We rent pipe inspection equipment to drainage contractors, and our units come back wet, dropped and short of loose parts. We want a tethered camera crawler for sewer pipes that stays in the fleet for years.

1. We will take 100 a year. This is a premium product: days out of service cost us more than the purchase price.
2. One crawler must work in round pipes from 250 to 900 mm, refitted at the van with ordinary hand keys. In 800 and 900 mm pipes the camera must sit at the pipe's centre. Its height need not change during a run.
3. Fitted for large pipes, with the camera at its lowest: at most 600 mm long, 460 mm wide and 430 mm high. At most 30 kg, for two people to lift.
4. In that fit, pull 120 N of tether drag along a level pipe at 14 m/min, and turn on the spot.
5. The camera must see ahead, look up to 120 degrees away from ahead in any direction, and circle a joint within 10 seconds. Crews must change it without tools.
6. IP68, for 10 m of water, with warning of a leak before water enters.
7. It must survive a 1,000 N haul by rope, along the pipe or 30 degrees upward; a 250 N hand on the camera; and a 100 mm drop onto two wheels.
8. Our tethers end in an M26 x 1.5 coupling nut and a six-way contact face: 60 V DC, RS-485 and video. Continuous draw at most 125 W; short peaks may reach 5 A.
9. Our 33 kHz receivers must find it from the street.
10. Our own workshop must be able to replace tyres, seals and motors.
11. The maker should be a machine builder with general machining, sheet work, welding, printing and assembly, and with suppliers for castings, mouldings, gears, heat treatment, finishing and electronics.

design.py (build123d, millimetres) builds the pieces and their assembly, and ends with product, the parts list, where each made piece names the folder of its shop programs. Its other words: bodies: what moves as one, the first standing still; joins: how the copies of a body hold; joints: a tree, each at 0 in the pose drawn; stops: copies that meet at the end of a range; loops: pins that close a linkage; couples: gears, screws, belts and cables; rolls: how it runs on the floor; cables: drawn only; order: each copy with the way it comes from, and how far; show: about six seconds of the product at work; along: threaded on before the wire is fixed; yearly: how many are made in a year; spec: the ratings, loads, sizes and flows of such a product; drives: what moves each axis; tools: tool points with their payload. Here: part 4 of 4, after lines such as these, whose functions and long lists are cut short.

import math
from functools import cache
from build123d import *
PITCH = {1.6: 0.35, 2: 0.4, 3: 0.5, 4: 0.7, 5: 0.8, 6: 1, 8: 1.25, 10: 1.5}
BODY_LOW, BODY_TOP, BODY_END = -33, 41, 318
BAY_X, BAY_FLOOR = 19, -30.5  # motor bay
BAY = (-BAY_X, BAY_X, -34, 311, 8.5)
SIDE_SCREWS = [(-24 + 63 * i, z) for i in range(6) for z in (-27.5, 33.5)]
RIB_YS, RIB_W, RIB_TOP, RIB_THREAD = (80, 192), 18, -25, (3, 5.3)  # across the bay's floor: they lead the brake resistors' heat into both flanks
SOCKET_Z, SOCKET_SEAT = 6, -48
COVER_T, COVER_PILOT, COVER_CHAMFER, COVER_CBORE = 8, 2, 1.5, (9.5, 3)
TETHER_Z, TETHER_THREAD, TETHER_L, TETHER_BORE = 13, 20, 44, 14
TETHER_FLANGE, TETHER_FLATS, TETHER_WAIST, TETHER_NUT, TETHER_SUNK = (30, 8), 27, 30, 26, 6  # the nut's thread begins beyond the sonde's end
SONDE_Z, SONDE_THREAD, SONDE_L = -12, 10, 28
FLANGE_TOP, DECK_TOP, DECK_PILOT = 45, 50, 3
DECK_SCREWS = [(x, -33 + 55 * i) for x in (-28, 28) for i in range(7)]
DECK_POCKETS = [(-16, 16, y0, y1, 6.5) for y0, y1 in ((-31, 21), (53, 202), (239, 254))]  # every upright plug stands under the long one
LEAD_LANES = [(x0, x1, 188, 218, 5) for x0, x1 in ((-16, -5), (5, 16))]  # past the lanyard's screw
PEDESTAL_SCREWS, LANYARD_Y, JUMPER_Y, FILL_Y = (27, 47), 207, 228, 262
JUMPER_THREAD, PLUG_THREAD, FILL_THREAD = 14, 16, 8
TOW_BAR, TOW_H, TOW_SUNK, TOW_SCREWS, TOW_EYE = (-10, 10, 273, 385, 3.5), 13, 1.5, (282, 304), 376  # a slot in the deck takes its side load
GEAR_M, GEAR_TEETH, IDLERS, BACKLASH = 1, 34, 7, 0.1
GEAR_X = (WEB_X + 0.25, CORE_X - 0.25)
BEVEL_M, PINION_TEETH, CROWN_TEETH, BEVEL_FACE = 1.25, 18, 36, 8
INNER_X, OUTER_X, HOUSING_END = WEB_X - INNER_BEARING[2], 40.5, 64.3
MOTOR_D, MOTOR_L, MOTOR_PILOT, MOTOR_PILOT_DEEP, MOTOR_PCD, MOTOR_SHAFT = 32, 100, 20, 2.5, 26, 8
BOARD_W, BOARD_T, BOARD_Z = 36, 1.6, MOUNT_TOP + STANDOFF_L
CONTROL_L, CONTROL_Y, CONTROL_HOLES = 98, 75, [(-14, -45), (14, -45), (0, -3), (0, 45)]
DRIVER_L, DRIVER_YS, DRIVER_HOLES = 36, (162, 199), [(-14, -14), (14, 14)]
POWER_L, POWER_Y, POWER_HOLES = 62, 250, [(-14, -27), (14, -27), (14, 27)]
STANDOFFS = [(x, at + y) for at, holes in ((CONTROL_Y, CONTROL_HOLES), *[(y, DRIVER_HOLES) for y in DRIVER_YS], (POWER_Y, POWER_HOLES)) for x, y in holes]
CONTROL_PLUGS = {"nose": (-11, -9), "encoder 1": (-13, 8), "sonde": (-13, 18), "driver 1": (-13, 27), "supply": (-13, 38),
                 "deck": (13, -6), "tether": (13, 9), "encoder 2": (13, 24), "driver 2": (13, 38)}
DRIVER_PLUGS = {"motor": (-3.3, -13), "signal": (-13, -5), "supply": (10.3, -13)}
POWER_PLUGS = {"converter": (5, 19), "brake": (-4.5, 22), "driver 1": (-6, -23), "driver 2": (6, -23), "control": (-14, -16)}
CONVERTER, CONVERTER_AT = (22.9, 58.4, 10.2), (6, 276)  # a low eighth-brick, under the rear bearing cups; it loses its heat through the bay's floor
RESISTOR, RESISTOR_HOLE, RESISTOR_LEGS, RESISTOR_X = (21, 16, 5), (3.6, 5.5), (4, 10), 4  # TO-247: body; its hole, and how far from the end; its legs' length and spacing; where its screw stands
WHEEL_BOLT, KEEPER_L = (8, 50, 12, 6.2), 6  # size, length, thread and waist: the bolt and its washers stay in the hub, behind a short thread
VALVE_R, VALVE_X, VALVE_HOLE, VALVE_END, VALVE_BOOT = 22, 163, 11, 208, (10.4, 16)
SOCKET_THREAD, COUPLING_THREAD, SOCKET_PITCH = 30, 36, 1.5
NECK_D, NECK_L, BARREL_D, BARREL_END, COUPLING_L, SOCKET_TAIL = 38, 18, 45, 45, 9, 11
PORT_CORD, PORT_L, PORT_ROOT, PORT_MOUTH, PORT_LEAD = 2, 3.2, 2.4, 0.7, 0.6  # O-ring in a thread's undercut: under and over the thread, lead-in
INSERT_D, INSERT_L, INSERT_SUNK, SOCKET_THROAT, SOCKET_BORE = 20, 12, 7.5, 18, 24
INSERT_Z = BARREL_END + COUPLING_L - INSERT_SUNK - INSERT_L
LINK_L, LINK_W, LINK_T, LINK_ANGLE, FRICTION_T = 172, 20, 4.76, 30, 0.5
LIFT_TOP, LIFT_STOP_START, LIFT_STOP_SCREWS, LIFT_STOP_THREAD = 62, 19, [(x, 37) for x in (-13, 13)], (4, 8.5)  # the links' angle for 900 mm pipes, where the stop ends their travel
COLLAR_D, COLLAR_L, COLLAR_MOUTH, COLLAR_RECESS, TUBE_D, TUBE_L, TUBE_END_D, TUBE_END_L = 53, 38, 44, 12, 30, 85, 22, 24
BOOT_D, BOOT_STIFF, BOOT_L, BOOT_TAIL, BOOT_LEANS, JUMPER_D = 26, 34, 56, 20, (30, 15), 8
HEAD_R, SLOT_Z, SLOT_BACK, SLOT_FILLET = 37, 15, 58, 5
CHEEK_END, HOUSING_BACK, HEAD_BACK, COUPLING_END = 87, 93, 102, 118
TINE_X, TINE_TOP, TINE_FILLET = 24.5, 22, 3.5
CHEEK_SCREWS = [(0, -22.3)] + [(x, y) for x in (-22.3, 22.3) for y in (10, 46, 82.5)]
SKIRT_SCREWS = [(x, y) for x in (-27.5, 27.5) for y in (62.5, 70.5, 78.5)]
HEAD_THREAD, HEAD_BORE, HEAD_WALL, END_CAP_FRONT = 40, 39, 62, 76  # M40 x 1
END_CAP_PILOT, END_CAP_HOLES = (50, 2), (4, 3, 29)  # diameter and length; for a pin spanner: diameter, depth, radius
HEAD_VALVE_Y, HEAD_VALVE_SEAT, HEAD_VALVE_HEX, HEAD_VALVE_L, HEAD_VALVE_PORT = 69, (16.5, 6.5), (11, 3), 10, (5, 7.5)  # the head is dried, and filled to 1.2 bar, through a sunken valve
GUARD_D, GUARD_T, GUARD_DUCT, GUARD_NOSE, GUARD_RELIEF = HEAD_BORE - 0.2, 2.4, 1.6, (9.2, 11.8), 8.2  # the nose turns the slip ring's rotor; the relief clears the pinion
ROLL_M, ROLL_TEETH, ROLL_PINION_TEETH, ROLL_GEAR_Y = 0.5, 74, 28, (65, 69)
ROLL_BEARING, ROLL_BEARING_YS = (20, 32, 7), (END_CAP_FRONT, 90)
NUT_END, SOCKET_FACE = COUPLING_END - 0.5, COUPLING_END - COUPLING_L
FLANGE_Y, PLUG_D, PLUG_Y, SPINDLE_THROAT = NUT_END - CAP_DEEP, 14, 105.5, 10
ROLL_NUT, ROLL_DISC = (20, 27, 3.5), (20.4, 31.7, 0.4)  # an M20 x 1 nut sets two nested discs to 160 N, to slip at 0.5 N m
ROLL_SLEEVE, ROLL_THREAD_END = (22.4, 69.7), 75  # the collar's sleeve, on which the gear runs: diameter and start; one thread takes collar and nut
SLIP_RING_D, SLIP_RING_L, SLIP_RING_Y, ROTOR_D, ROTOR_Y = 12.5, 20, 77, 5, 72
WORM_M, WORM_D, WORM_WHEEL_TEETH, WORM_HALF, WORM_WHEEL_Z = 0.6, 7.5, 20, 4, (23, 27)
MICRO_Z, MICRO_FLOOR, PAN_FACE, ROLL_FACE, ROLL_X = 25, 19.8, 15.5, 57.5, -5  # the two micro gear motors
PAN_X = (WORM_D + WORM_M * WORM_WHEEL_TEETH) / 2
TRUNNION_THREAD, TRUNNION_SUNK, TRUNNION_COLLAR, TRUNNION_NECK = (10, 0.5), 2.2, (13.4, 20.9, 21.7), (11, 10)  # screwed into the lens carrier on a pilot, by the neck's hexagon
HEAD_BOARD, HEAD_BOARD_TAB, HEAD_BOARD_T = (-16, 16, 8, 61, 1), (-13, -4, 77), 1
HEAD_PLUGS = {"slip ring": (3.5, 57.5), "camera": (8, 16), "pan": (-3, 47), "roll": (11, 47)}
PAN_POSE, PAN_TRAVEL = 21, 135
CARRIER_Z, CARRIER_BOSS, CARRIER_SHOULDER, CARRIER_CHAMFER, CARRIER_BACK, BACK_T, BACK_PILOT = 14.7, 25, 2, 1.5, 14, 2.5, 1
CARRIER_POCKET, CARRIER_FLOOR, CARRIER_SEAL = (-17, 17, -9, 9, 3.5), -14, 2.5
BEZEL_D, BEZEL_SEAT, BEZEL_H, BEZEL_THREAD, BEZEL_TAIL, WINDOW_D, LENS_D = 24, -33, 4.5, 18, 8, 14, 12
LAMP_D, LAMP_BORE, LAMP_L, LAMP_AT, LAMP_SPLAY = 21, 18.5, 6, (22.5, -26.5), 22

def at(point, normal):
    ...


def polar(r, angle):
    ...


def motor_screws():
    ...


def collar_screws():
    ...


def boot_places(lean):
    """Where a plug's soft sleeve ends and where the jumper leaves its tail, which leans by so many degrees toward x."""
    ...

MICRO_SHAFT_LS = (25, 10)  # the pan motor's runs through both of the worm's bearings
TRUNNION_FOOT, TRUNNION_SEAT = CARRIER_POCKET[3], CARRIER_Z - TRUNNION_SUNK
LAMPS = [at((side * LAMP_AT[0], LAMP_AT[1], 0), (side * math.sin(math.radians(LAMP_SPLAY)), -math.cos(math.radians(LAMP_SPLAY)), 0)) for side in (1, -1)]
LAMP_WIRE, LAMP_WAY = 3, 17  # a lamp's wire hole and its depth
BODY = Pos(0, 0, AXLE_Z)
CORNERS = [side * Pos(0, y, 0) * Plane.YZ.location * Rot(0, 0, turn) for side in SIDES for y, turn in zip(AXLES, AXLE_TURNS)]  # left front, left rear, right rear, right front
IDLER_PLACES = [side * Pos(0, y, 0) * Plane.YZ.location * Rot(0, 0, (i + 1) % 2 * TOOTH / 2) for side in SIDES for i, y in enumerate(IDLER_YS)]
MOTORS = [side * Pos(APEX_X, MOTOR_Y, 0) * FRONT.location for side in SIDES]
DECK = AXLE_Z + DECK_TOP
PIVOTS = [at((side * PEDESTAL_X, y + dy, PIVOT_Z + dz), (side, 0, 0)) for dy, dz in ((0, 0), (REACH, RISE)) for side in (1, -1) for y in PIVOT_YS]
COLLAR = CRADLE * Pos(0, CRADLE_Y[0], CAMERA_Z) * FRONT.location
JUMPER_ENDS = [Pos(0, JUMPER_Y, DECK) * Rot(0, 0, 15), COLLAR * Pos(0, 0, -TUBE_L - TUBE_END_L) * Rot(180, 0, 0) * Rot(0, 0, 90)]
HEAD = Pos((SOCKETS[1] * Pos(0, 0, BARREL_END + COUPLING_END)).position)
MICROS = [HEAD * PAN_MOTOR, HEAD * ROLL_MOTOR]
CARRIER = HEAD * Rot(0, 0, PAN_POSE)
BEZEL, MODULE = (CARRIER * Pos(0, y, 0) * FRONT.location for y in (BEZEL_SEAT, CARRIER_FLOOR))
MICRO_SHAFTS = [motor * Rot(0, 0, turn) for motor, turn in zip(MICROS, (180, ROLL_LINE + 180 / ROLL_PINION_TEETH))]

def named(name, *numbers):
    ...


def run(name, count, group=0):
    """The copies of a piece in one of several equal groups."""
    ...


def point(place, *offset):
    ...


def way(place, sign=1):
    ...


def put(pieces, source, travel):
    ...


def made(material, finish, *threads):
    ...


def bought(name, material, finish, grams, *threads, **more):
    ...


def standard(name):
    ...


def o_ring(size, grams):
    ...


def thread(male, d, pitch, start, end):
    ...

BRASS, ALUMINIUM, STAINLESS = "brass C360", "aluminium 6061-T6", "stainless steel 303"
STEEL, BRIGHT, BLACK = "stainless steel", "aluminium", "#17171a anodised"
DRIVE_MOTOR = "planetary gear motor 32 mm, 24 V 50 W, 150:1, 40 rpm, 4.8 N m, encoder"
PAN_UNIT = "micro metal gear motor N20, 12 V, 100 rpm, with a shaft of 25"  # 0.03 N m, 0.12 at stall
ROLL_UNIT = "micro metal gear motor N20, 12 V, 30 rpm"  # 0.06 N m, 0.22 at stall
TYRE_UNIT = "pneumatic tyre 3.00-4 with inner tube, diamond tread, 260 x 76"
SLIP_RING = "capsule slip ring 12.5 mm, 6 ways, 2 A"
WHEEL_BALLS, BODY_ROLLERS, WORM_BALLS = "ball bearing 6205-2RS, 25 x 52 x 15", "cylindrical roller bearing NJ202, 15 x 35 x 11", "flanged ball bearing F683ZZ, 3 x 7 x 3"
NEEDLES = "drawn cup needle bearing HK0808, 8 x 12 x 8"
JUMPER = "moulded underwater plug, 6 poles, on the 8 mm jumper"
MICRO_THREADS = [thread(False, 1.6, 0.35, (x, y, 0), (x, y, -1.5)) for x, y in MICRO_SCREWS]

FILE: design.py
TRUNNION_STUD = thread(True, *TRUNNION_THREAD, TRUNNION_FOOT, TRUNNION_SEAT - 0.8)

MADE = {
    "Body": made(BRASS, "brass", thread(False, SOCKET_THREAD, SOCKET_PITCH, (0, SOCKET_SEAT + PORT_L, SOCKET_Z), (0, BAY[2], SOCKET_Z))),
    "Left side plate": made(BRASS, "brass"),
    "Right side plate": made(BRASS, "brass"),
    "Deck plate": made(BRASS, "brass"),
    "Rear cover": made(BRASS, "brass", thread(False, TETHER_THREAD, SOCKET_PITCH, (0, BODY_END + COVER_T - PORT_L, TETHER_Z), (0, BODY_END - COVER_PILOT, TETHER_Z))),
    "Tether socket": made(STAINLESS, STEEL, thread(True, TETHER_THREAD, SOCKET_PITCH, -PORT_L, -SOCKET_TAIL), thread(True, TETHER_NUT, SOCKET_PITCH, TETHER_WAIST, TETHER_L)),
    "Tow bar": made("stainless steel 304", STEEL),
    "Nose ring": made(STAINLESS, STEEL),
    "Camera socket": made(STAINLESS, STEEL, thread(True, SOCKET_THREAD, SOCKET_PITCH, -PORT_L, -SOCKET_TAIL), thread(True, COUPLING_THREAD, SOCKET_PITCH, BARREL_END + PORT_L, BARREL_END + COUPLING_L)),
    "Socket cap": made(BRASS, "brass", thread(False, COUPLING_THREAD, SOCKET_PITCH, PORT_L, COUPLING_L)),
    "Motor mount": made(ALUMINIUM, BRIGHT),
    "Axle": made("stainless steel 420", STEEL),
    "Bearing housing": made(BRASS, "brass"),
    "Idler": made("case-hardening steel 16MnCr5", "steel"),
    "Board tray": made("aluminium 5052-H32", BRIGHT),
    "Control board": made("FR4", "green plastic"),
    "Driver board": made("FR4", "green plastic"),
    "Power board": made("FR4", "green plastic"),
    "Small wheel centre": made(ALUMINIUM, BRIGHT),
    "Small solid tyre": made("rubber NR", "#1c1c1e rubber"),
    "Large wheel centre": made(STAINLESS, STEEL),
    "Large solid tyre": made("rubber NR", "#1c1c1e rubber"),
    "Clamp ring": made(STAINLESS, STEEL),
    "Spacer hub": made(ALUMINIUM, BRIGHT),
    "Rim": made(ALUMINIUM, BRIGHT),
    "Pedestal": made(ALUMINIUM, BRIGHT),
    "Link": made("stainless steel 304", STEEL),
    "Lift stop": made("stainless steel 304", STEEL),
    "Cradle": made(ALUMINIUM, BRIGHT),
    "Cradle cap": made(ALUMINIUM, BRIGHT),
    "Socket collar": made(ALUMINIUM, BLACK, thread(False, SOCKET_THREAD, SOCKET_PITCH, COLLAR_L - COLLAR_RECESS - PORT_L, COLLAR_L - COLLAR_RECESS - SOCKET_TAIL - 2)),
    "Camera spindle": made(STAINLESS, STEEL, thread(True, ROLL_NUT[0], 1, ROLL_GEAR_Y[0], ROLL_THREAD_END)),
    "Roll gear": made(BRASS, "brass"),
    "Roll pinion": made(STAINLESS, STEEL),
    "Head end cap": made(ALUMINIUM, BLACK, thread(True, HEAD_THREAD, 1, END_CAP_FRONT, HOUSING_BACK - END_CAP_PILOT[1] - 2.5)),
    "Fork housing": made(ALUMINIUM, BLACK, thread(False, HEAD_THREAD, 1, (0, END_CAP_FRONT, 0), (0, HOUSING_BACK - END_CAP_PILOT[1] - 2.7, 0))),
    "Cheek cover": made(ALUMINIUM, BLACK),
    "Motor bracket": made(ALUMINIUM, BRIGHT),
    "Worm": made(STAINLESS, STEEL),
    "Worm wheel": made("phosphor bronze", "bronze"),
    "Head board": made("FR4", "green plastic"),
    "Lower trunnion": made(STAINLESS, STEEL, TRUNNION_STUD),
    "Lens carrier": made(ALUMINIUM, "#4a4a4c anodised", thread(False, BEZEL_THREAD, 1, (0, BEZEL_SEAT + 2, 0), (0, BEZEL_SEAT + BEZEL_TAIL + 2, 0)),
                         *[thread(False, *TRUNNION_THREAD, side * TRUNNION_SEAT, side * CARRIER_POCKET[3]) for side in (1, -1)]),
    "Carrier back": made(ALUMINIUM, BLACK),
    "Lens bezel": made(STAINLESS, STEEL, thread(True, BEZEL_THREAD, 1, -2, -BEZEL_TAIL)),
    "Lamp bezel": made(STAINLESS, STEEL),
    "Upper trunnion": made(STAINLESS, STEEL, TRUNNION_STUD),
    "Roll collar": made(STAINLESS, STEEL, thread(False, ROLL_NUT[0], 1, ROLL_SLEEVE[1], ROLL_THREAD_END - 0.5)),
    "Pinion bush": made("phosphor bronze", "bronze"),
    "Bearing cup": made(STAINLESS, STEEL),
    "Collar end": made(ALUMINIUM, BLACK),
    "Coupling nut": made(STAINLESS, STEEL, thread(False, COUPLING_THREAD, SOCKET_PITCH, NUT_END - PORT_L, NUT_END - COUPLING_L)),
    "Roll spacer": made(STAINLESS, STEEL),
    "Worm frame": made(ALUMINIUM, BRIGHT),
    "Seal sleeve": made("stainless steel 420", STEEL),
    "Pan bush": made("phosphor bronze", "bronze"),
    "Lead guard": made(ALUMINIUM, BRIGHT),
}
# All screws are stainless. Hub bolts take 30 N m, wheel bolts 15, rim screws 6, stack screws 4, the elevator's pivots 12, the trunnions 3. Screws in parts that turn,
# the clutches' screw and nut, the roll collar, the trunnions, the sockets and the head's end cap take threadlocker.
SCREWS = {
    "Side screw": "ISO10642 M4x12", "Deck screw": "ISO10642 M4x12", "Rear cover screw": "ISO4762 M5x16", "Tow bar screw": "ISO4762 M6x12", "Lanyard screw": "ISO4762 M3x6",
    "Mount screw": "ISO10642 M3x12", "Motor screw": "ISO10642 M3x12", "Bevel screw": "ISO4762 M5x10", "Tray screw": "ISO7380 M3x6", "Board screw": "ISO7380 M3x6",
    "Clamp screw": "ISO10642 M4x8", "Rim screw": "ISO4762 M6x30", "Wheel washer": "ISO7089 M8", "Pedestal washer": "ISO7089 M6",
    "Pedestal screw": "ISO4762 M6x90", "Lift stop screw": "ISO10642 M4x12", "Pivot washer": "ISO7089 M8", "Pivot screw": "ISO4762 M8x20", "Cradle screw": "ISO4762 M5x16", "Cheek screw": "ISO4762 M2x6",
    "Skirt screw": "ISO4762 M2x8", "Bracket screw": "ISO4762 M2x10", "Micro motor screw": "ISO4762 M1.6x3", "Head board screw": "ISO4762 M2x5", "Carrier screw": "ISO4762 M2x6",
    "Set screw": "ISO4026 M2x2", "Pan clutch washer": "ISO7089 M3", "Pan clutch screw": "ISO7380 M3x6", "Stop pin": "ISO2338 3x10",
    "Hub bolt": "ISO7380 M10x20", "Stack screw": "ISO4762 M5x25", "Collar screw": "ISO4026 M4x5", "Frame screw": "ISO4762 M2x10", "Module screw": "ISO4762 M3x6",
    "Key pin": "ISO2338 3x8", "Head dowel": "ISO2338 2.5x8", "Standoff": "STANDOFF M3x5", "Guard screw": "ISO10642 M2x6",
    "Plate dowel": "ISO2338 6x12", "Resistor washer": "ISO7089 M3", "Resistor screw": "ISO4762 M3x10", "Roll bearing inner": "BEARING 6804", "Roll bearing outer": "BEARING 6804",
}
UNITS = {
    "Side seal": o_ring("245 x 1.8", 2.4), "Deck seal": o_ring("240 x 1.8", 2.4), "Rear seal": o_ring("50 x 1.8", 0.5), "Tether seal": o_ring("17 x 2", 0.2),
    "Socket seal": o_ring("27 x 2", 0.35), "Coupling seal": o_ring("33 x 2", 0.4), "Spigot seal": o_ring("17 x 1.5", 0.12), "End cap seal": o_ring("38 x 1.5", 0.25),
    "Cheek seal": o_ring("79 x 1.2", 0.35), "Carrier seal": o_ring("35 x 1.2", 0.15), "Bezel seal": o_ring("16 x 1.2", 0.07), "Sleeve seal": o_ring("22 x 1.5", 0.16),
    "Axle seal": bought("rotary shaft seal 35 x 52 x 7, double lip, for 2 bar, nbr", "rubber", "black rubber", 15),
    "Spindle seal": bought("spring-loaded PTFE rotary shaft seal 23 x 28 x 3", "PTFE", "black plastic", 0.9),
    "Trunnion seal": bought("spring-loaded PTFE rotary shaft seal 12 x 15 x 2", "PTFE", "black plastic", 0.18),
    "Head fill valve": bought("flush fill valve M8 x 1 with sprung core, face seal and M5 port", "stainless steel", STEEL, 5, thread(True, FILL_THREAD, 1, 0, -HEAD_VALVE_L),
                              thread(False, 5, PITCH[5], HEAD_VALVE_HEX[1], HEAD_VALVE_HEX[1] - HEAD_VALVE_PORT[1])),
    "Test plug": bought("self-sealing button screw M5 x 6, with an O-ring under its head", "stainless steel", STEEL, 1.9, thread(True, 5, PITCH[5], 0, -6)),
    "Converter": bought("isolated DC-DC converter 200 W, low-profile eighth-brick, 36 to 75 V in, 24 V 8.4 A out, 93% efficient; potted, with input fuse, suppressor and plugged leads", "aluminium", "black plastic", 45),
    "Brake resistor": bought("thick-film power resistor TO-247, 20 ohm 100 W, insulated, with leads", "epoxy", "black plastic", 6),
    "Body bearing inner": bought(BODY_ROLLERS, "bearing steel", "steel", 11),
    "Body bearing outer": bought(BODY_ROLLERS, "bearing steel", "steel", 38),
    "Wheel bearing inner": bought(WHEEL_BALLS, "bearing steel", "steel", 42),
    "Wheel bearing outer": bought(WHEEL_BALLS, "bearing steel", "steel", 88),
    "Wheel snap ring": bought("bore snap ring SB 52 x 1.5, groove 53.3 x 1.6", "spring steel", "blackened steel", 4.1, flexible=True),
    "Worm bearing inner": bought(WORM_BALLS, "stainless steel", STEEL, 0.15),
    "Worm bearing outer": bought(WORM_BALLS, "stainless steel", STEEL, 0.4),
    "Sonde": bought("locating sonde 33 kHz, 12 V 0.3 W, potted, on a stainless M10 x 1 stud with face seal", "epoxy", "ivory plastic", 22, thread(True, SONDE_THREAD, 1, 0, -11)),
    "Fill valve": bought("tank valve M8 x 1 with bonded seal and cap", "stainless steel", STEEL, 9, thread(True, FILL_THREAD, 1, 0, -9)),
    "Blanking cap": bought("connector blanking cap on a wire lanyard of 60 mm", "stainless steel", STEEL, 23),
    "Tether insert": bought("sealed contact insert 20 mm, keyed, 6 pins, 7 A", "PBT-GF30", "black plastic", 8),
    "Contact insert": bought("sealed contact insert 20 mm, 6 concentric rings, 2 A", "PBT-GF30", "black plastic", 7),
    "Camera plug": bought("sealed contact insert 14 mm, 6 spring pins, 2 A", "PBT-GF30", "black plastic", 4),
    "Drive motor": bought(DRIVE_MOTOR, "steel", "steel", 400, *[thread(False, 3, 0.5, (x, y, 0), (x, y, -6)) for x, y in motor_screws()]),
    "Drive motor shaft": bought(DRIVE_MOTOR, "steel", "steel", 6.6),
    "Bevel pinion": bought("bevel gear module 1.25, 18 teeth, hardened, hub ground to 15, D bore 8", "steel C45", "steel", 22),
    "Bevel wheel": bought("bevel gear module 1.25, 36 teeth, hardened, bore 12 with two flats", "steel C45", "steel", 56),
    "Wheel bolt": bought("captive socket screw M8 x 50, waisted to DIN 7964, A4-80", "stainless steel", STEEL, 20, thread(True, 8, PITCH[8], WHEEL_BOLT[2] - WHEEL_BOLT[1], -WHEEL_BOLT[1])),
    "Bevel washer": bought("large or penny washer ISO7093 M5, 15 x 1, zinc steel", "mild steel", "zinc steel", 1.2),
    "Idler pin": bought("hardened and ground pin 8 x 16, h5, 60 HRC (bearing roller DIN 5402)", "bearing steel", "steel", 6.3),
    "Idler bearing cup": bought(NEEDLES, "case-hardened sheet steel", "steel", 1.49),
    "Idler needles": bought(NEEDLES, "bearing steel 100Cr6 needles in a steel cage", "steel", 1.22),
    "Hub washer": bought("large or penny washer ISO7093 M10, 30 x 2.5, stainless", "stainless steel", STEEL, 12.2),
    "Tyre": bought(TYRE_UNIT, "rubber", "#303030 rubber", 720),
    "Inner tube": bought(TYRE_UNIT, "butyl rubber", "black rubber", 145),
    "Valve": bought(TYRE_UNIT, "brass", "brass", 11, thread(True, 7, 0.8, (VALVE_R, 0, VALVE_END - 14), (VALVE_R, 0, VALVE_END - 4))),
    "Valve cap": bought("tyre valve cap", "PP", "black plastic", 0.5, thread(False, 7, 0.8, -14, -4)),
    "Pedestal spring washer": bought("spring lock washer M6, DIN 7980, square section, 6.1 x 9.9 x 1.6", "stainless steel", STEEL, 0.5),
    **{f"{name} spring washer": bought("spring lock washer M8, DIN 7980, square section, 8.1 x 12.7 x 2", "stainless steel", STEEL, 1) for name in ("Pivot", "Wheel")},
    "Pivot bush": bought("plain bronze bush 8 x 10 x 4", "bronze", "bronze", 1),
    "Friction washer": bought("bronze friction washer 8.2 x 15 x 0.5", "phosphor bronze", "bronze", 0.5),
    "Jumper socket": bought("underwater bulkhead socket M14 x 1.5 with face seal, 6 poles, 5 A", "stainless steel", STEEL, 30, thread(True, JUMPER_THREAD, 1.5, 0, -12), thread(True, PLUG_THREAD, 1, 3, 18)),
    "Deck plug": bought(JUMPER + ", angled", "rubber CR", "black rubber", 40, thread(False, PLUG_THREAD, 1, 3, 18)),
    "Cradle plug": bought(JUMPER + ", straight", "rubber CR", "black rubber", 40, thread(False, PLUG_THREAD, 1, 3, 18)),
    "Slip ring stator": bought(SLIP_RING, "ABS", "black plastic", 5),
    "Slip ring rotor": bought(SLIP_RING, "ABS", "black plastic", 2),
    "Rotor sleeve": bought("silicone tube 4.8 x 9.5, cut to 4", "silicone", "grey rubber", 0.25),
    "Roll magnet": bought("diametric ring magnet 34 x 24 x 2.5", "neodymium", "nickel", 8),
    "Pan magnet": bought("diametric ring magnet 14 x 9 x 3", "neodymium", "nickel", 2),
    "Snap ring": bought("bore snap ring SB 32 x 1.2, groove 33.7 x 1.3", "spring steel", "blackened steel", 2, flexible=True),
    "Roll clutch nut": bought("slotted ring or lock nut M20x1, 4 slots, 27 x 3.5", "brass", "nickel", 7.6, thread(False, ROLL_NUT[0], 1, 0, ROLL_NUT[2])),
    "Roll clutch spring": bought("disc spring for ball bearings, 31.7 x 20.4 x 0.4, 81 N", "spring steel", "blackened steel", 1.4, flexible=True),
    "Pan clutch spring": bought("disc spring DIN 2093 B, 10 x 5.2 x 0.4, 209 N", "spring steel", "blackened steel", 0.18, flexible=True),
    "Thermal pad": bought("self-adhesive thermal gap pad 14 x 14 x 3.5, 3 W/m K", "silicone", "grey rubber", 1.8),
    "Pan motor": bought(PAN_UNIT, "steel", "zinc steel", 8.5, *MICRO_THREADS),
    "Pan motor shaft": bought(PAN_UNIT, "steel", "steel", 2.2),
    "Roll motor": bought(ROLL_UNIT, "steel", "zinc steel", 8.5, *MICRO_THREADS),
    "Roll motor shaft": bought(ROLL_UNIT, "steel", "steel", 1.5),
    "Window": bought("sapphire window 14 x 2", "glass", "clear", 1.2),
    "Camera module": bought("autofocus colour camera module 12 V 1 W, 70 degrees, 20 mm to infinity, on a flange, with lamp terminals", "ABS", "black plastic", 9),
    "Lamp": bought("potted LED lamp 12 V 1.5 W, 18.4 mm, with diffuser", "PC", "#f2f2e6 plastic", 3),
}

WHEELS = ["left front wheel", "left rear wheel", "right rear wheel", "right front wheel"]
DRIVE_SIDES = ["left", "right"]
WHEEL_JOINTS = ["left drive", "left rear axle", "right drive", "right front axle"]
LINK_BODIES = ["left front link", "left rear link", "right front link", "right rear link"]
WHEEL_PIECES = ["Axle", "Body bearing inner", "Wheel bearing inner", "Small wheel centre", "Small solid tyre", "Hub washer", "Hub bolt", "Large wheel centre", "Large solid tyre", "Clamp ring",
                "Spacer hub", "Rim", "Tyre", "Inner tube", "Valve", "Valve cap", "Wheel washer", "Wheel spring washer", "Wheel bolt", "Seal sleeve", "Sleeve seal"]
PIVOT_PIECES = ["Friction washer", "Pivot washer", "Pivot spring washer", "Pivot screw"]
TRUNNIONS, PAN_CLUTCH = ["Upper trunnion-1", "Lower trunnion-1"], ["Worm wheel-1", "Pan clutch spring-1", "Pan clutch washer-1", "Pan clutch screw-1"]
X, Y, Z, LEFT, AHEAD, BELOW = (1, 0, 0), (0, 1, 0), (0, 0, 1), (-1, 0, 0), (0, -1, 0), (0, 0, -1)

bodies = {
    "frame": ["Body-1"],
    **{wheel: [f"{name}-{i + 1}" for name in WHEEL_PIECES] + run("Clamp screw", 4, i) + run("Stack screw", 4, i) + run("Rim screw", 4, i)
       + [f"{name}-{i // 2 + 1}" for name in ("Bevel wheel", "Bevel washer", "Bevel screw") if i % 2 == 0] for i, wheel in enumerate(WHEELS)},
    **{f"{side} pinion": [f"Drive motor shaft-{s + 1}", f"Bevel pinion-{s + 1}"] for s, side in enumerate(DRIVE_SIDES)},
    **{f"idler {n}": [f"Idler-{n}", f"Idler bearing cup-{n}", f"Idler needles-{n}"] for n in range(1, 2 * IDLERS + 1)},
    **{link: [f"Link-{i + 1}", *named("Pivot bush", i + 1, i + 5)] for i, link in enumerate(LINK_BODIES)},
    "cradle": ["Cradle-1", "Cradle cap-1", *run("Cradle screw", 2), "Socket collar-1", "Camera socket-2", "Socket seal-2", "Coupling seal-2", "Contact insert-2", "Jumper socket-2",
               "Cradle plug-1", "Camera spindle-1", "Camera plug-1", "Slip ring stator-1", "Roll gear-1", "Roll magnet-1", *run("Roll bearing inner", 2),
               "Roll collar-1", *run("Roll clutch spring", 2), "Roll clutch nut-1", "Roll spacer-1", "Coupling nut-1", "Key pin-1",
               "Collar end-1", *run("Collar screw", 2), *run("Spigot seal", 2), *[copy for name in PIVOT_PIECES for copy in run(name, 4, 1)]],
    "head": ["Fork housing-1", "Head end cap-1", "End cap seal-1", "Snap ring-1", "Slip ring rotor-1", *run("Roll bearing outer", 2), *run("Cheek cover", 2), *run("Cheek seal", 2),
             *run("Cheek screw", 14), *run("Skirt screw", 12), *run("Motor bracket", 2), *run("Bracket screw", 4), *run("Micro motor screw", 4), "Pan motor-1", "Roll motor-1",
             "Head board-1", *run("Head board screw", 2), *run("Pan bush", 2), "Stop pin-1", "Spindle seal-1", *run("Trunnion seal", 2), "Rotor sleeve-1",
             "Lead guard-1", *run("Guard screw", 2), "Head fill valve-1", "Test plug-1", *run("Head dowel", 4), "Worm frame-1", *run("Frame screw", 2), *run("Worm bearing outer", 2)],
    "roll pinion": ["Roll motor shaft-1", "Roll pinion-1", "Set screw-2"],
    "worm": ["Pan motor shaft-1", "Worm-1", "Set screw-1", *run("Worm bearing inner", 2)],
    "carrier": ["Lens carrier-1", "Carrier back-1", "Carrier seal-1", *run("Carrier screw", 4), "Lens bezel-1", "Bezel seal-1", "Window-1", "Camera module-1", *run("Lamp bezel", 2),
                *run("Lamp", 2), *TRUNNIONS, *run("Module screw", 2), *PAN_CLUTCH, "Pan magnet-1"],
}

# Glue is retaining compound on metal seats and threads, epoxy potting round inserts, lamps and window, and heat-conducting epoxy under the converter.
# The brake resistors are screwed down on heat-conducting paste. The stop pin is pressed in with retaining compound, which seals it. The bearing housings are soft-soldered into the side plates.
joins = [
    *[[f"Idler pin-{n}", "Body-1", "press"] for n in range(1, 2 * IDLERS + 1)],
    *[[f"Idler bearing cup-{n}", f"Idler-{n}", "press"] for n in range(1, 2 * IDLERS + 1)],
    *[[standoff, "Board tray-1", "press"] for standoff in run("Standoff", len(STANDOFFS))],
    *[join for n in range(1, 5) for join in (
        [f"Bearing cup-{n}", "Body-1", "glue"], [f"Body bearing inner-{n}", f"Axle-{n}", "press"], [f"Wheel bearing outer-{n}", f"Bearing housing-{n}", "press"],
        [f"Axle seal-{n}", f"Bearing housing-{n}", "press"], [f"Large solid tyre-{n}", f"Large wheel centre-{n}", "overmould"],
        [f"Bearing housing-{n}", "Left side plate-1" if n < 3 else "Right side plate-1", "solder"], [f"Small solid tyre-{n}", f"Small wheel centre-{n}", "overmould"],
        [f"Pivot bush-{n}", f"Link-{n}", "press"], [f"Pivot bush-{n + 4}", f"Link-{n}", "press"])],
    *[join for n in (1, 2) for join in (
        [f"Bevel pinion-{n}", f"Drive motor shaft-{n}", "glue"], [f"Contact insert-{n}", f"Camera socket-{n}", "glue"], [f"Worm bearing outer-{n}", "Worm frame-1", "press"],
        [f"Roll bearing outer-{n}", "Head end cap-1", "press"], [f"Pan bush-{n}", "Fork housing-1", "glue"], [f"Trunnion seal-{n}", "Fork housing-1", "press"],
        [TRUNNIONS[n - 1], "Lens carrier-1", "glue"], [f"Pinion bush-{n}", f"Motor mount-{n}", "press"], [f"Thermal pad-{n}", "Board tray-1", "glue"],
        [f"Lamp bezel-{n}", "Lens carrier-1", "glue"], [f"Lamp-{n}", f"Lamp bezel-{n}", "glue"])],
    ["Tether insert-1", "Tether socket-1", "glue"], ["Nose ring-1", "Body-1", "press"], ["Cradle cap-1", "Socket collar-1", "clamp"], ["Camera plug-1", "Camera spindle-1", "glue"],
    ["Slip ring stator-1", "Camera spindle-1", "glue"], ["Roll collar-1", "Camera spindle-1", "glue"], ["Roll magnet-1", "Roll collar-1", "glue"],
    ["Roll clutch nut-1", "Camera spindle-1", "glue"], ["Stop pin-1", "Fork housing-1", "press"], ["Pan magnet-1", "Lower trunnion-1", "glue"], ["Window-1", "Lens bezel-1", "glue"],
    ["Rotor sleeve-1", "Lead guard-1", "press"], ["Slip ring rotor-1", "Rotor sleeve-1", "press"], ["Spindle seal-1", "Head end cap-1", "press"], ["Key pin-1", "Camera spindle-1", "press"],
    ["Converter-1", "Body-1", "glue"], *[[dowel, "Body-1", "press"] for dowel in run("Plate dowel", 4)], *[[dowel, "Fork housing-1", "press"] for dowel in run("Head dowel", 4)],
]


def hinge(name, on, moves, place, axis, **more):
    return {"name": name, "type": "hinge", "on": on, "moves": moves, "at": place, "axis": list(axis), **more}


# The elevator is set by hand: slacken its eight pivot screws, lift, and tighten them again.
LIFT = LIFT_TOP - LINK_ANGLE  # from link on link to the front links on their stop
joints = [
    *[hinge(name, "frame", wheel, point(corner, 0, 0, OUTER_X), X) for name, wheel, corner in zip(WHEEL_JOINTS, WHEELS, CORNERS)],
    *[hinge(f"{side} pinion", "frame", f"{side} pinion", point(motor), Y) for side, motor in zip(DRIVE_SIDES, MOTORS)],
    *[hinge(f"idler {n + 1}", "frame", f"idler {n + 1}", point(place, 0, 0, sum(GEAR_X) / 2), X) for n, place in enumerate(IDLER_PLACES)],
    hinge("lift", "frame", LINK_BODIES[0], point(PIVOTS[0]), X, range=[0, LIFT], holds_by=["Link-1", "Friction washer-1"]),
    *[hinge(link, "frame", link, point(PIVOTS[i]), X, holds_by=[f"Link-{i + 1}", f"Friction washer-{i + 1}"]) for i, link in enumerate(LINK_BODIES) if i],
    hinge("level", LINK_BODIES[0], "cradle", point(PIVOTS[4]), X, holds_by=["Link-1", "Friction washer-5"]),
    hinge("rotation", "cradle", "head", point(HEAD, 0, ROLL_BEARING_YS[1], 0), Y),
    hinge("roll pinion", "head", "roll pinion", point(MICROS[1]), Y),
    hinge("pan", "head", "carrier", point(HEAD), Z, range=[-PAN_TRAVEL - PAN_POSE, PAN_TRAVEL - PAN_POSE]),
    hinge("worm", "head", "worm", point(MICROS[0]), Y),
]


def train(s):
    """One side's gears, from the driven axle along the idlers to the other."""
    chain = [(WHEEL_JOINTS[2 * s], f"Axle-{2 * s + 1}"), *[(f"idler {n}", f"Idler-{n}") for n in range(s * IDLERS + 1, (s + 1) * IDLERS + 1)], (WHEEL_JOINTS[2 * s + 1], f"Axle-{2 * s + 2}")]
    return [{"follows": f"{DRIVE_SIDES[s]} pinion", "drive": chain[0][0], "ratio": -CROWN_TEETH / PINION_TEETH, "between": [f"Bevel pinion-{s + 1}", f"Bevel wheel-{s + 1}"]},
            *[{"follows": b[0], "drive": a[0], "ratio": -1, "between": [b[1], a[1]]} for a, b in zip(chain, chain[1:])]]


def motor_steps(s):
    n, ahead = s + 1, way(MOTORS[s])
    return [{"group": f"motor {n}", "steps": [{"put": [f"Motor mount-{n}"]}, put(f"Pinion bush-{n}", way(MOTORS[s], -1), 10),
                                              put([f"Drive motor-{n}", f"Drive motor shaft-{n}"], way(MOTORS[s], -1), 25),
                                              put(run("Motor screw", 4, s), ahead, 15), put(f"Bevel pinion-{n}", ahead, 20)]},
            put(f"@motor {n}", Z, 80)]


def idler_steps(n):
    out = way(IDLER_PLACES[n - 1])
    return [{"group": f"idler {n}", "steps": [{"put": [f"Idler-{n}"]}, put([f"Idler bearing cup-{n}", f"Idler needles-{n}"], out, 10)]}, put(f"@idler {n}", out, 15)]


def axle_steps(i):  # the roller bearing is pressed on by its inner ring at the bench, and slides into its cup
    n, out, inward = i + 1, way(CORNERS[i]), way(CORNERS[i], -1)
    steps = [{"group": f"axle {n}", "steps": [{"put": [f"Axle-{n}"]}, put([f"Body bearing outer-{n}", f"Body bearing inner-{n}"], inward, 20)]}, put(f"@axle {n}", out, 35)]
    if i % 2:
        return steps
    return [*steps, put(f"Bevel washer-{i // 2 + 1}", inward, 50), put(f"Bevel screw-{i // 2 + 1}", inward, 60)]


def flank_steps(s):  # gears and seal lips are greased, and grease holds the O-ring in its groove; the plate meets only its dowels, and the wheel bearings follow it
    out, corners, plate = way(CORNERS[2 * s]), (2 * s + 1, 2 * s + 2), f"{DRIVE_SIDES[s].title()} side plate"
    return [put(f"Side seal-{s + 1}", out, 45), {"group": plate, "steps": [{"put": [f"{plate}-1"]}, put(named("Bearing housing", *corners), out, 10)]},
            put(f"@{plate}", out, 45), put(run("Side screw", len(SIDE_SCREWS), s), out, 40), *[put([f"Wheel bearing outer-{n}", f"Wheel bearing inner-{n}"], out, 35) for n in corners],
            *[put(named(name, *corners), out, 20) for name in ("Wheel snap ring", "Sleeve seal", "Axle seal", "Seal sleeve")]]


def socket_steps(n):
    return [{"group": f"socket {n}", "steps": [{"put": [f"Camera socket-{n}"]}, put(f"Contact insert-{n}", AHEAD, 25), put(f"Socket seal-{n}", Y, 12), put(f"Coupling seal-{n}", AHEAD, 12)]},
            put(f"@socket {n}", AHEAD, 30)]


def wheel_steps(i):  # the solid tyres are moulded onto their centres, not slid on
    n, out = i + 1, way(CORNERS[i])
    return [{"group": f"small wheel {n}", "steps": [{"put": [f"Small wheel centre-{n}"]}, put(f"Small solid tyre-{n}", out, 30)]}, put(f"@small wheel {n}", out, 30),
            put(f"Hub washer-{n}", out, 5), put(f"Hub bolt-{n}", out, 25),
            {"group": f"large wheel {n}", "steps": [{"put": [f"Large wheel centre-{n}"]}, put(f"Large solid tyre-{n}", out, 25), put(f"Clamp ring-{n}", out, 5),
                                                    put(run("Clamp screw", 4, i), out, 10)]}, put(f"@large wheel {n}", out, 15), put(run("Stack screw", 4, i), out, 40),
            {"group": f"pneumatic wheel {n}", "steps": [{"put": [f"Spacer hub-{n}"]}, put([f"{name}-{n}" for name in ("Tyre", "Inner tube", "Valve")], out, 50),
                                                        put(f"Rim-{n}", out, 85), put(run("Rim screw", 4, i), out, 120), put(f"Valve cap-{n}", out, 15)]}, put(f"@pneumatic wheel {n}", out, 15),
            put(f"Wheel washer-{n}", out, 80), put(f"Wheel spring washer-{n}", out, 80), put(f"Wheel bolt-{n}", out, 130)]


def micro_steps(n, motor, driven):
    ahead = way(MICROS[n - 1])
    return {"group": motor, "steps": [{"put": [f"Motor bracket-{n}"]}, put([f"{motor}-1", f"{motor} shaft-1"], way(MICROS[n - 1], -1), 25),
                                      put(run("Micro motor screw", 2, n - 1), ahead, 12), put(driven, ahead, MICRO_SHAFT_LS[n - 1] + 5),
                                      put(f"Set screw-{n}", Plane(MICRO_SHAFTS[n - 1]).y_dir, 5)]}


LOOK = way(BEZEL)
BEHIND = way(BEZEL, -1)
camera_steps = [
    {"put": ["Fork housing-1"]},
    *[put(pieces, side, 20) for n, side in ((1, Z), (2, BELOW)) for pieces in (f"Trunnion seal-{n}", f"Pan bush-{n}")],
    put(run("Head dowel", 4), Z, 20), put("Head fill valve-1", LEFT, 20), put("Test plug-1", LEFT, 12),

    {"group": "lens carrier", "steps": [
        {"put": ["Lens carrier-1"]},
        {"group": "bezel", "steps": [{"put": ["Lens bezel-1"]}, put("Window-1", LOOK, 6), put("Bezel seal-1", BEHIND, 10)]}, put("@bezel", LOOK, 15),
        *[put(f"{name}-{i + 1}", way(CARRIER * lamp), 15) for i, lamp in enumerate(LAMPS) for name in ("Lamp bezel", "Lamp")],
        put("Camera module-1", BEHIND, 55), put(run("Module screw", 2), BEHIND, 35),
        put("Carrier seal-1", BEHIND, 5), put("Carrier back-1", BEHIND, 5), put(run("Carrier screw", 4), BEHIND, 8)]},
    put("@lens carrier", AHEAD, 60),
    # Panned square, the carrier's back faces sideways: there the camera's lead is fed, plug first, through the lower trunnion and plugged in, and the back is closed again.
    put(TRUNNIONS[0], Z, 30), put(TRUNNIONS[1], BELOW, 30), put("Stop pin-1", BELOW, 15), put("Pan magnet-1", BELOW, 15),
    {"group": "worm", "steps": [{"put": ["Worm frame-1"]}, *[{"put": [f"Worm bearing outer-{n}", f"Worm bearing inner-{n}"], "path": [[0, side * 4, 0], [15, 0, 0]]} for n, side in ((1, 1), (2, -1))],
                                put("Worm-1", X, 15)]},
    micro_steps(1, "Pan motor", "@worm"), put("@Pan motor", Z, 25), put(run("Frame screw", 2), Z, 15),
    {**put(PAN_CLUTCH[0], Z, 15), "lead": round(math.pi * WORM_D * WORM_WHEEL_TEETH), "at": point(HEAD)}, *[put(piece, Z, 15) for piece in PAN_CLUTCH[1:]],
    micro_steps(2, "Roll motor", "Roll pinion-1"), put("@Roll motor", Z, 25), put(run("Bracket screw", 4), Z, 15),
    # Both motors' leads are passed through the tines' slots and laid on the wall, in sight, before the guard covers them.
    put("Lead guard-1", Y, 40), put(run("Guard screw", 2), Y, 40),
    {"group": "spindle", "steps": [
        {"put": ["Head end cap-1"]}, put("End cap seal-1", AHEAD, 18),
        *[put(pieces, AHEAD, 30) for pieces in ("Spindle seal-1", ["Roll bearing outer-2", "Roll bearing inner-2"], "Snap ring-1", "Roll spacer-1", ["Roll bearing outer-1", "Roll bearing inner-1"])],
        {"group": "spindle core", "steps": [{"put": ["Camera spindle-1"]}, put("Camera plug-1", Y, 25), put(["Slip ring stator-1", "Slip ring rotor-1"], AHEAD, 35),
                                            put("Rotor sleeve-1", AHEAD, 15), put("Key pin-1", Y, 15), put("Spigot seal-2", Y, 8), put("Coupling nut-1", AHEAD, 55)]},
        put("@spindle core", Y, 45), {"group": "collar", "steps": [{"put": ["Roll collar-1"]}, put("Roll magnet-1", Y, 12)]}, put("@collar", AHEAD, 25),
        *[put(piece, AHEAD, 15) for piece in ("Roll gear-1", *run("Roll clutch spring", 2), "Roll clutch nut-1")]]},
    # The slip ring's plug is drawn through the guard's nose and duct into the lower cheek; the spindle is held still while the end cap is screwed in.
    put("@spindle", Y, 40), put("Head board-1", BELOW, 18), put(run("Head board screw", 2), BELOW, 15),
    *[step for i, side in enumerate((Z, BELOW)) for step in (put(f"Cheek seal-{i + 1}", side, 20), put(f"Cheek cover-{i + 1}", side, 25),
                                                             put(run("Cheek screw", len(CHEEK_SCREWS), i) + run("Skirt screw", len(SKIRT_SCREWS), i), side, 20))],
]
order = [
    {"put": ["Body-1"]}, put(run("Idler pin", IDLERS), X, 20), put(run("Idler pin", IDLERS, 1), LEFT, 20), put(run("Plate dowel", 2), X, 15), put(run("Plate dowel", 2, 1), LEFT, 15),
    put("Nose ring-1", AHEAD, 15), put(["Converter-1", *run("Brake resistor", 2)], Z, 75), put(run("Resistor washer", 2), Z, 75), put(run("Resistor screw", 2), Z, 75),
    *motor_steps(0), *motor_steps(1), put(run("Mount screw", 4), X, 25), put(run("Mount screw", 4, 1), LEFT, 25),
    *[{"put": [f"Bevel wheel-{s + 1}"], "path": [[3.2 * v for v in way(CORNERS[2 * s])], [0, 0, 70]]} for s in (0, 1)],
    *[put(f"Bearing cup-{i + 1}", way(corner), 25) for i, corner in enumerate(CORNERS)], *[step for i in (0, 2, 1, 3) for step in axle_steps(i)],
    *[step for n in range(1, 2 * IDLERS + 1) for step in idler_steps(n)], *flank_steps(0), *flank_steps(1),
    {"group": "tray", "steps": [{"put": ["Board tray-1"]}, put(run("Standoff", len(STANDOFFS)), BELOW, 8)]}, put("@tray", Z, 30), put(run("Tray screw", 4), Z, 30),
    put(run("Thermal pad", 2), Z, 25), put(["Control board-1", "Driver board-1", "Driver board-2", "Power board-1"], Z, 25), put(run("Board screw", len(STANDOFFS)), Z, 25),
    *socket_steps(1), put("Socket cap-1", AHEAD, 12),
    {"group": "tail", "steps": [{"put": ["Rear cover-1"]}, put("Rear seal-1", AHEAD, 5),
                                {"group": "tether", "steps": [{"put": ["Tether socket-1"]}, put("Tether insert-1", Y, 20), put("Tether seal-1", AHEAD, 12)]},
                                put("@tether", Y, 15), put("Sonde-1", Y, 15)]},
    put("@tail", Y, 10), put(run("Rear cover screw", 4), Y, 20),
    put("Deck seal-1", Z, 5), {"group": "deck", "steps": [{"put": ["Deck plate-1"]}, put(["Jumper socket-1", "Fill valve-1"], Z, 15)]}, put("@deck", Z, 10),
    put(run("Deck screw", len(DECK_SCREWS)), Z, 15), put(["Tow bar-1", "Blanking cap-1", "Pedestal-1"], Z, 10), put([*run("Tow bar screw", 2), "Lanyard screw-1"], Z, 15),
    put("Lift stop-1", Z, 5), put(run("Lift stop screw", 2), Z, 15),
    put(run("Pedestal washer", 2), Z, 5), put(run("Pedestal spring washer", 2), Z, 5), put(run("Pedestal screw", 2), Z, 95),
    {"group": "cradle", "steps": [{"put": ["Cradle-1"]}, put("Socket collar-1", Z, 40), put("Cradle cap-1", Z, 25), put(run("Cradle screw", 2), Z, 30), *socket_steps(2),
                                  {"group": "collar end", "steps": [{"put": ["Collar end-1"]}, put("Jumper socket-2", Y, 15), put("Spigot seal-1", AHEAD, 8)]},
                                  put("@collar end", Y, 20), *[put(f"Collar screw-{i + 1}", way(COLLAR * place), 8) for i, place in enumerate(collar_screws())]]},
    *[step for i in range(4) for step in (
        put(f"Friction washer-{i + 1}", way(PIVOTS[i]), 5),
        {"group": f"link {i + 1}", "steps": [{"put": [f"Link-{i + 1}"]}, put(named("Pivot bush", i + 1, i + 5), way(PIVOTS[i]), 8)]}, put(f"@link {i + 1}", way(PIVOTS[i]), 10),
        *[put(f"{name}-{i + 1}", way(PIVOTS[i]), 25) for name in PIVOT_PIECES[1:]])],
    put("@cradle", Z, 60), put(run("Friction washer", 4, 1), BELOW, 30),
    *[put(run(name, 2, group), side, 25) for group, side in ((2, X), (3, LEFT)) for name in PIVOT_PIECES[1:]],
    {"group": "camera", "steps": camera_steps}, put("@camera", AHEAD, 15), put("Deck plug-1", Z, 22), put("Cradle plug-1", Y, 22),
    *[step for i in range(4) for step in wheel_steps(i)],
]


def wire(body, place, d, colour, *corners):
    """A cable along straight runs, bent at each corner to a little over three diameters."""
    points = [Vector(point(place, *c)) for c in corners]
    ways = [(b - a).normalized() for a, b in zip(points, points[1:])]
    stops = [(points[0], ways[0])]
    for p, before, after in zip(points[1:], ways, ways[1:]):
        leg = 3.5 * d * math.tan(math.radians(before.get_angle(after)) / 2)
        stops += [(p - before * leg, before), (p + after * leg, after)]
    stops.append((points[-1], ways[-1]))
    apart = [stop for stop, following in zip(stops, stops[1:] + [None]) if not following or (following[0] - stop[0]).length > 0.3]
    return {"d": d, "finish": f"{colour} plastic", "through": [[body, [round(v, 2) for v in p], [round(v, 3) for v in w]] for p, w in apart]}


def coil(body, place, d, colour, start, end, slack, radius, turns):
    """A lead along z that lies in loose turns between two stations."""
    def spot(t):
        return Vector(*polar(radius * math.sin(math.pi * t) ** 2, 2 * math.pi * turns * t), slack[0] + (slack[1] - slack[0]) * t)

    stops = [(spot(t), (spot(t + 1e-4) - spot(t - 1e-4)).normalized()) for t in (k / (8 * turns) for k in range(8 * turns + 1))]
    stops = [(Vector(0, 0, start), Vector(Z)), *stops, (Vector(0, 0, end), Vector(Z))]
    return {"d": d, "finish": f"{colour} plastic", "through": [[body, point(place, *p), way(place * at(p, w))] for p, w in stops]}


XH_TOP, PH_TOP, GH_TOP = 9.8, 8, 7.3  # upright plugs, mated


def plug(plugs, name, y, top, mouth=0):
    """Where a lead leaves its plug: so high above the board, and on a plug that lies, so far along y."""
    return plugs[name][0], y + plugs[name][1] + mouth, BOARD_Z + BOARD_T + top


def hop(d, colour, start, end, z, *between):
    """A lead in the body from one plug up to the height z, along, and down to another."""
    return wire("frame", BODY, d, colour, start, (*start[:2], z), *[(x, y, z) for x, y in between], (*end[:2], z), end)


def rise(start, z):
    return start, (*start[:2], z)


def head_plug(name):
    return -HEAD_PLUGS[name][0], HEAD_PLUGS[name][1], -TINE_TOP - HEAD_BOARD_T


def spliced(first, second):
    return {**first, "through": first["through"] + second["through"]}


def control(name):
    return plug(CONTROL_PLUGS, name, CONTROL_Y, PH_TOP if name == "supply" else GH_TOP)


def power(name, *mouth):
    return plug(POWER_PLUGS, name, POWER_Y, *mouth or (0,))


def driver(s, name):
    return plug(DRIVER_PLUGS, name, DRIVER_YS[s], {"signal": GH_TOP, "supply": PH_TOP, "motor": XH_TOP}[name])


def forward(x, z, end, turn_y):
    """From the power board along a lane into the deck's pocket, at the height z to a plug, and down."""
    return (x, LEAD_LANES[0][3] - 3, LOW_RUN), (x, DECK_POCKETS[1][3], z), (x, turn_y, z), *rise(end, z)[::-1]


def motor_plug(s, x):
    return point(BODY.inverse() * MOTORS[s], x, MOTOR_D / 2, 4 - MOTOR_L)


def resistor_leg(n, side):
    return RESISTOR_X + RESISTOR_HOLE[1] - RESISTOR[0] - RESISTOR_LEGS[0] / 2, RIB_YS[n] + side * RESISTOR_LEGS[1] / 2, RIB_TOP + RESISTOR[2] / 2


LOW_RUN, MID_RUN, HIGH_RUN, FLOOR_RUN = 33.5, 42.5, 45, BAY_FLOOR + 2  # heights of the body's leads
DUCT_RUN, RISER_Y, CONVERTER_TOP = HEAD_WALL + GUARD_DUCT / 2, 301, BAY_FLOOR + CONVERTER[2]  # the head's pass behind the lead guard, the tail's behind the bevel wheel
ROLL_RUN, PAN_RUN = 14.2, 15.7  # the motors' leads, side by side
TETHER_PINS, NOSE_PINS = BODY_END + COVER_T + TETHER_L - TETHER_SUNK - INSERT_L, SOCKET_SEAT - INSERT_Z
FEED, BRAKE, NOSE = power("converter", 4, 9), power("brake", 3.4, 10), plug(CONTROL_PLUGS, "nose", CONTROL_Y, 2.3, -4)
BOOT_ENDS = [end * boot_places(lean)[1] for end, lean in zip(JUMPER_ENDS, BOOT_LEANS)]

# Supply: 60 V, 5 A from the surface console; its latching stop button opens this rail, and so cuts every drive. At the drives' peak the crawler takes 3.7 A,
#         and 100 m of 1 mm2 cores leave it 47 V. The converter isolates it, so the cores' drop shifts neither bus nor video.
# Rails:  24 V  8.4 A converter -> power board, 6.5 A at peak -> a 4 A fuse to each driver board, 2.1 A each (limited to 3 A), and a 1 A fuse to the 12 V converter.
#               Above 27.4 V the power board's chopper switches in two brake resistors of 20 ohm in parallel: each takes 37.5 W when the crawler is hauled back, with or without its supply.
#               Seven minutes of that in a dry pipe warm their ribs by 53 K and their films to 137 C, of 175 allowed.
#         12 V  1 A converter on the power board -> control board -> sonde (25 mA), nose socket and deck socket (camera, 0.7 A)
#         3.3 V regulators on the control board (processor, bus, tilt and pressure sensors, encoders; 80 mA), the driver boards and the head board (30 mA)
# Left and right drive motor: DRV8874 on driver board 1 and 2, red leads; their signals and the encoders: control board, grey leads.
# Camera: six cores (12 V, return, RS-485 pair, video pair) through the jumper, the collar, the camera plug and the slip ring to the head board.
# Pan and rotation motor: the head board's two bridges, limited to 0.185 A and cut when an axis stands; their angles: two three-axis Hall sensors on that board,
#         beside the ring magnets. Its accelerometer finds the upright in either socket, and its pressure sensor warns when the head loses its 1.2 bar.
# Camera module and lamps: head board, through the lower trunnion; the lamps (0.25 A) are dimmed by its transistor.
# The gear motors have no brakes: their gearing holds on a sewer's fall, and the worm locks itself. The drivers coast when the control board's watchdog runs out.
cables = [
    {"d": JUMPER_D, "finish": "#123f9a plastic", "through": [
        ["frame", point(BOOT_ENDS[0]), way(BOOT_ENDS[0])], ["frame", [26, 258, 263], [0.12, 1, -0.1]],
        ["cradle", [23, 415, 277], [-0.15, 0.55, 1]], ["cradle", point(BOOT_ENDS[1]), way(BOOT_ENDS[1], -1)]]},
    wire("frame", BODY, 2.5, "red", (3, TETHER_PINS, TETHER_Z), (3, BAY[3], TETHER_Z), (12, RISER_Y - 2, 0), (12, RISER_Y - 2, CONVERTER_TOP)),
    wire("frame", BODY, 3, "red", (FEED[0], RISER_Y, CONVERTER_TOP), (FEED[0], RISER_Y, FEED[2]), FEED),
    wire("frame", BODY, 2, "red", resistor_leg(0, 1), resistor_leg(1, -1)),
    wire("frame", BODY, 2, "red", resistor_leg(1, 1), resistor_leg(1, 3), (-17, 232, FLOOR_RUN), (-17, 280, FLOOR_RUN), (-11, RISER_Y, FLOOR_RUN),
         (BRAKE[0], RISER_Y, BRAKE[2]), BRAKE),
    wire("frame", BODY, 2, "yellow", (-3, TETHER_PINS, TETHER_Z), (-3, BAY[3], TETHER_Z), (-10, RISER_Y + 3, LOW_RUN), *forward(-10, HIGH_RUN, control("tether"), 125)),
    *[wire("frame", BODY, 2, "red", *rise(power(f"driver {s + 1}"), LOW_RUN), *forward(x, z, driver(s, "supply"), y)) for s, (x, z, y) in enumerate(((-7.3, HIGH_RUN, 175), (10.3, MID_RUN, 196)))],
    wire("frame", BODY, 1.6, "orange", *rise(power("control"), LOW_RUN), *forward(-12.5, HIGH_RUN, control("supply"), 130)),
    *[hop(2, "red", driver(s, "motor"), motor_plug(s, 4), MID_RUN + 2 * s) for s in (0, 1)],
    *[hop(1.6, "grey", control(f"encoder {s + 1}"), motor_plug(s, -4), MID_RUN - 2) for s in (0, 1)],
    *[hop(1.6, "grey", control(f"driver {s + 1}"), driver(s, "signal"), MID_RUN - 3.5) for s in (0, 1)],
    wire("frame", BODY, 2.5, "blue", NOSE, (NOSE[0], 54, NOSE[2]), (-4, 36, LOW_RUN), (-4, -8, LOW_RUN), (0, -24, SOCKET_Z), (0, NOSE_PINS, SOCKET_Z)),
    wire("frame", BODY, 2.5, "blue", (0, JUMPER_Y, DECK_TOP - 12), (0, JUMPER_Y, 29.2), (0, 199, 29.2), (0, 188, HIGH_RUN), (0, 100, HIGH_RUN), *rise(control("deck"), HIGH_RUN)[::-1]),
    wire("frame", BODY, 1.4, "white", (-2, BODY_END + COVER_T - 11, SONDE_Z), (-2, 308, SONDE_Z), (-14.5, RISER_Y, LOW_RUN), *forward(-14.5, HIGH_RUN, control("sonde"), 110)),
    coil("cradle", COLLAR, 2.5, "blue", 12 - TUBE_L - TUBE_END_L, COLLAR_L - COLLAR_RECESS + INSERT_Z, (-62, 4), 7.5, 3),  # 40 of slack, to join its plug outside the tube
    wire("cradle", HEAD, 2.5, "blue", (3.6, PLUG_Y, 0), (3.6, SLIP_RING_Y + SLIP_RING_L, 0)),
    wire("head", HEAD, 1.5, "blue", (0, ROTOR_Y, 0), (-1, HEAD_WALL - 0.5, 0), (head_plug("slip ring")[0], DUCT_RUN, -25), (*head_plug("slip ring")[:2], -25)),
    wire("head", HEAD, 1.2, "red", *rise(head_plug("pan"), -29.3), (PAN_RUN, DUCT_RUN, -29.3), (PAN_RUN, DUCT_RUN, MICRO_Z), (PAN_X + 4, PAN_FACE + 27, MICRO_Z)),
    wire("head", HEAD, 1.2, "red", *rise(head_plug("roll"), -29.3), (ROLL_RUN, DUCT_RUN, -29.3), (ROLL_RUN, DUCT_RUN, MICRO_Z), (13, 54, MICRO_Z), (8, 42, 31.3),
         *rise((ROLL_X + 4, ROLL_FACE - 26.3, MICRO_Z + 0.9), 31.3)[::-1]),
    spliced(wire("head", HEAD, 1.5, "yellow", *rise(head_plug("camera"), -31.8), (0, 0, -31.8), (0, 0, -TINE_TOP)),
            wire("carrier", CARRIER, 1.5, "yellow", (0, 0, -CARRIER_Z), (0, 0, -2), (0, CARRIER_FLOOR + 6, -2))),
    *[wire("carrier", CARRIER, 1, "white", point(lamp, 0, 0, 1 - LAMP_L), point(lamp, 0, 0, -LAMP_WAY), (side * 6.5, -10.7, 0)) for side, lamp in zip((1, -1), LAMPS)],
]

TOW_POINT = [0, TOW_EYE, DECK - TOW_SUNK + TOW_H / 2]
product = {
    "name": "Sewer inspection crawler with elevator and pan-and-rotate camera",
    "yearly": 100,
    "pieces": {**{name: {"folder": name.lower().replace(" ", "_"), **entry} for name, entry in MADE.items()}, **{name: standard(size) for name, size in SCREWS.items()}, **UNITS},
    "bodies": bodies,
    "joins": joins,
    "joints": joints,
    "stops": [{"joint": "lift", "at": end, "between": ["Link-1", other]} for end, other in ((0, "Link-2"), (LIFT, "Lift stop-1"))],
    "loops": [{"between": [link, "cradle"], "at": point(PIVOTS[4 + i]), "axis": list(X)} for i, link in enumerate(LINK_BODIES) if i],
    "couples": [*train(0), *train(1),
                {"follows": "roll pinion", "drive": "rotation", "ratio": ROLL_TEETH / ROLL_PINION_TEETH, "between": ["Roll pinion-1", "Roll gear-1"]},
                {"follows": "worm", "drive": "pan", "ratio": -WORM_WHEEL_TEETH, "between": ["Worm-1", "Worm wheel-1"]}],
    "rolls": {"along": list(AHEAD), "wheels": [[joint, f"Tyre-{i + 1}"] for i, joint in enumerate(WHEEL_JOINTS)]},
    "drives": [*[{"joint": f"{side} drive", "by": [f"Drive motor-{s + 1}", f"Drive motor shaft-{s + 1}"], "rated": 9, "peak": 13, "speed": 120, "brake": False} for s, side in enumerate(DRIVE_SIDES)],
               {"joint": "rotation", "by": ["Roll motor-1", "Roll motor shaft-1"], "rated": 0.15, "peak": 0.5, "speed": 45, "brake": False},  # both camera axes peak where their clutches slip
               {"joint": "pan", "by": ["Pan motor-1", "Pan motor shaft-1"], "rated": 0.15, "peak": 0.2, "speed": 27, "brake": False}],
    "tools": [{"on": "Lens carrier-1", "at": point(BEZEL, 0, 0, BEZEL_H), "payload_kg": 0}],
    "cables": cables,
    "order": order,
    "show": [{"move": {"lift": 30}, "seconds": 1}, {"light": True, "seconds": 0.3}, {"move": {"roll": 400, "pan": -PAN_POSE}, "seconds": 1.5},
             {"move": {"pan": 90 - PAN_POSE}, "seconds": 0.8}, {"move": {"rotation": 360}, "seconds": 2, "steady": True}, {"move": {"pan": -90 - PAN_POSE, "roll": 550}, "seconds": 1.2}],
    "spec": {"grams": 22000, "volts": 60, "watts": 125, "ip": 68,
             "loads": [{"in": "Body-1", "bar": 1.2},  # filled through the deck's valve, against 10 m of water
                       {"in": "Fork housing-1", "bar": 1.2},  # and through the head's
                       {"on": "Tow bar-1", "newtons": 1000, "way": list(Y), "at": TOW_POINT},  # hauled back by its rope
                       {"on": "Tow bar-1", "newtons": 1000, "way": [0, 0.866, 0.5], "at": TOW_POINT},  # and from a manhole, 30 degrees above
                       {"on": "Cheek cover-1", "newtons": 250, "way": list(BELOW), "at": point(HEAD, 0, SLOT_BACK / 2, HEAD_R)}]},  # a hand leans on the camera
}
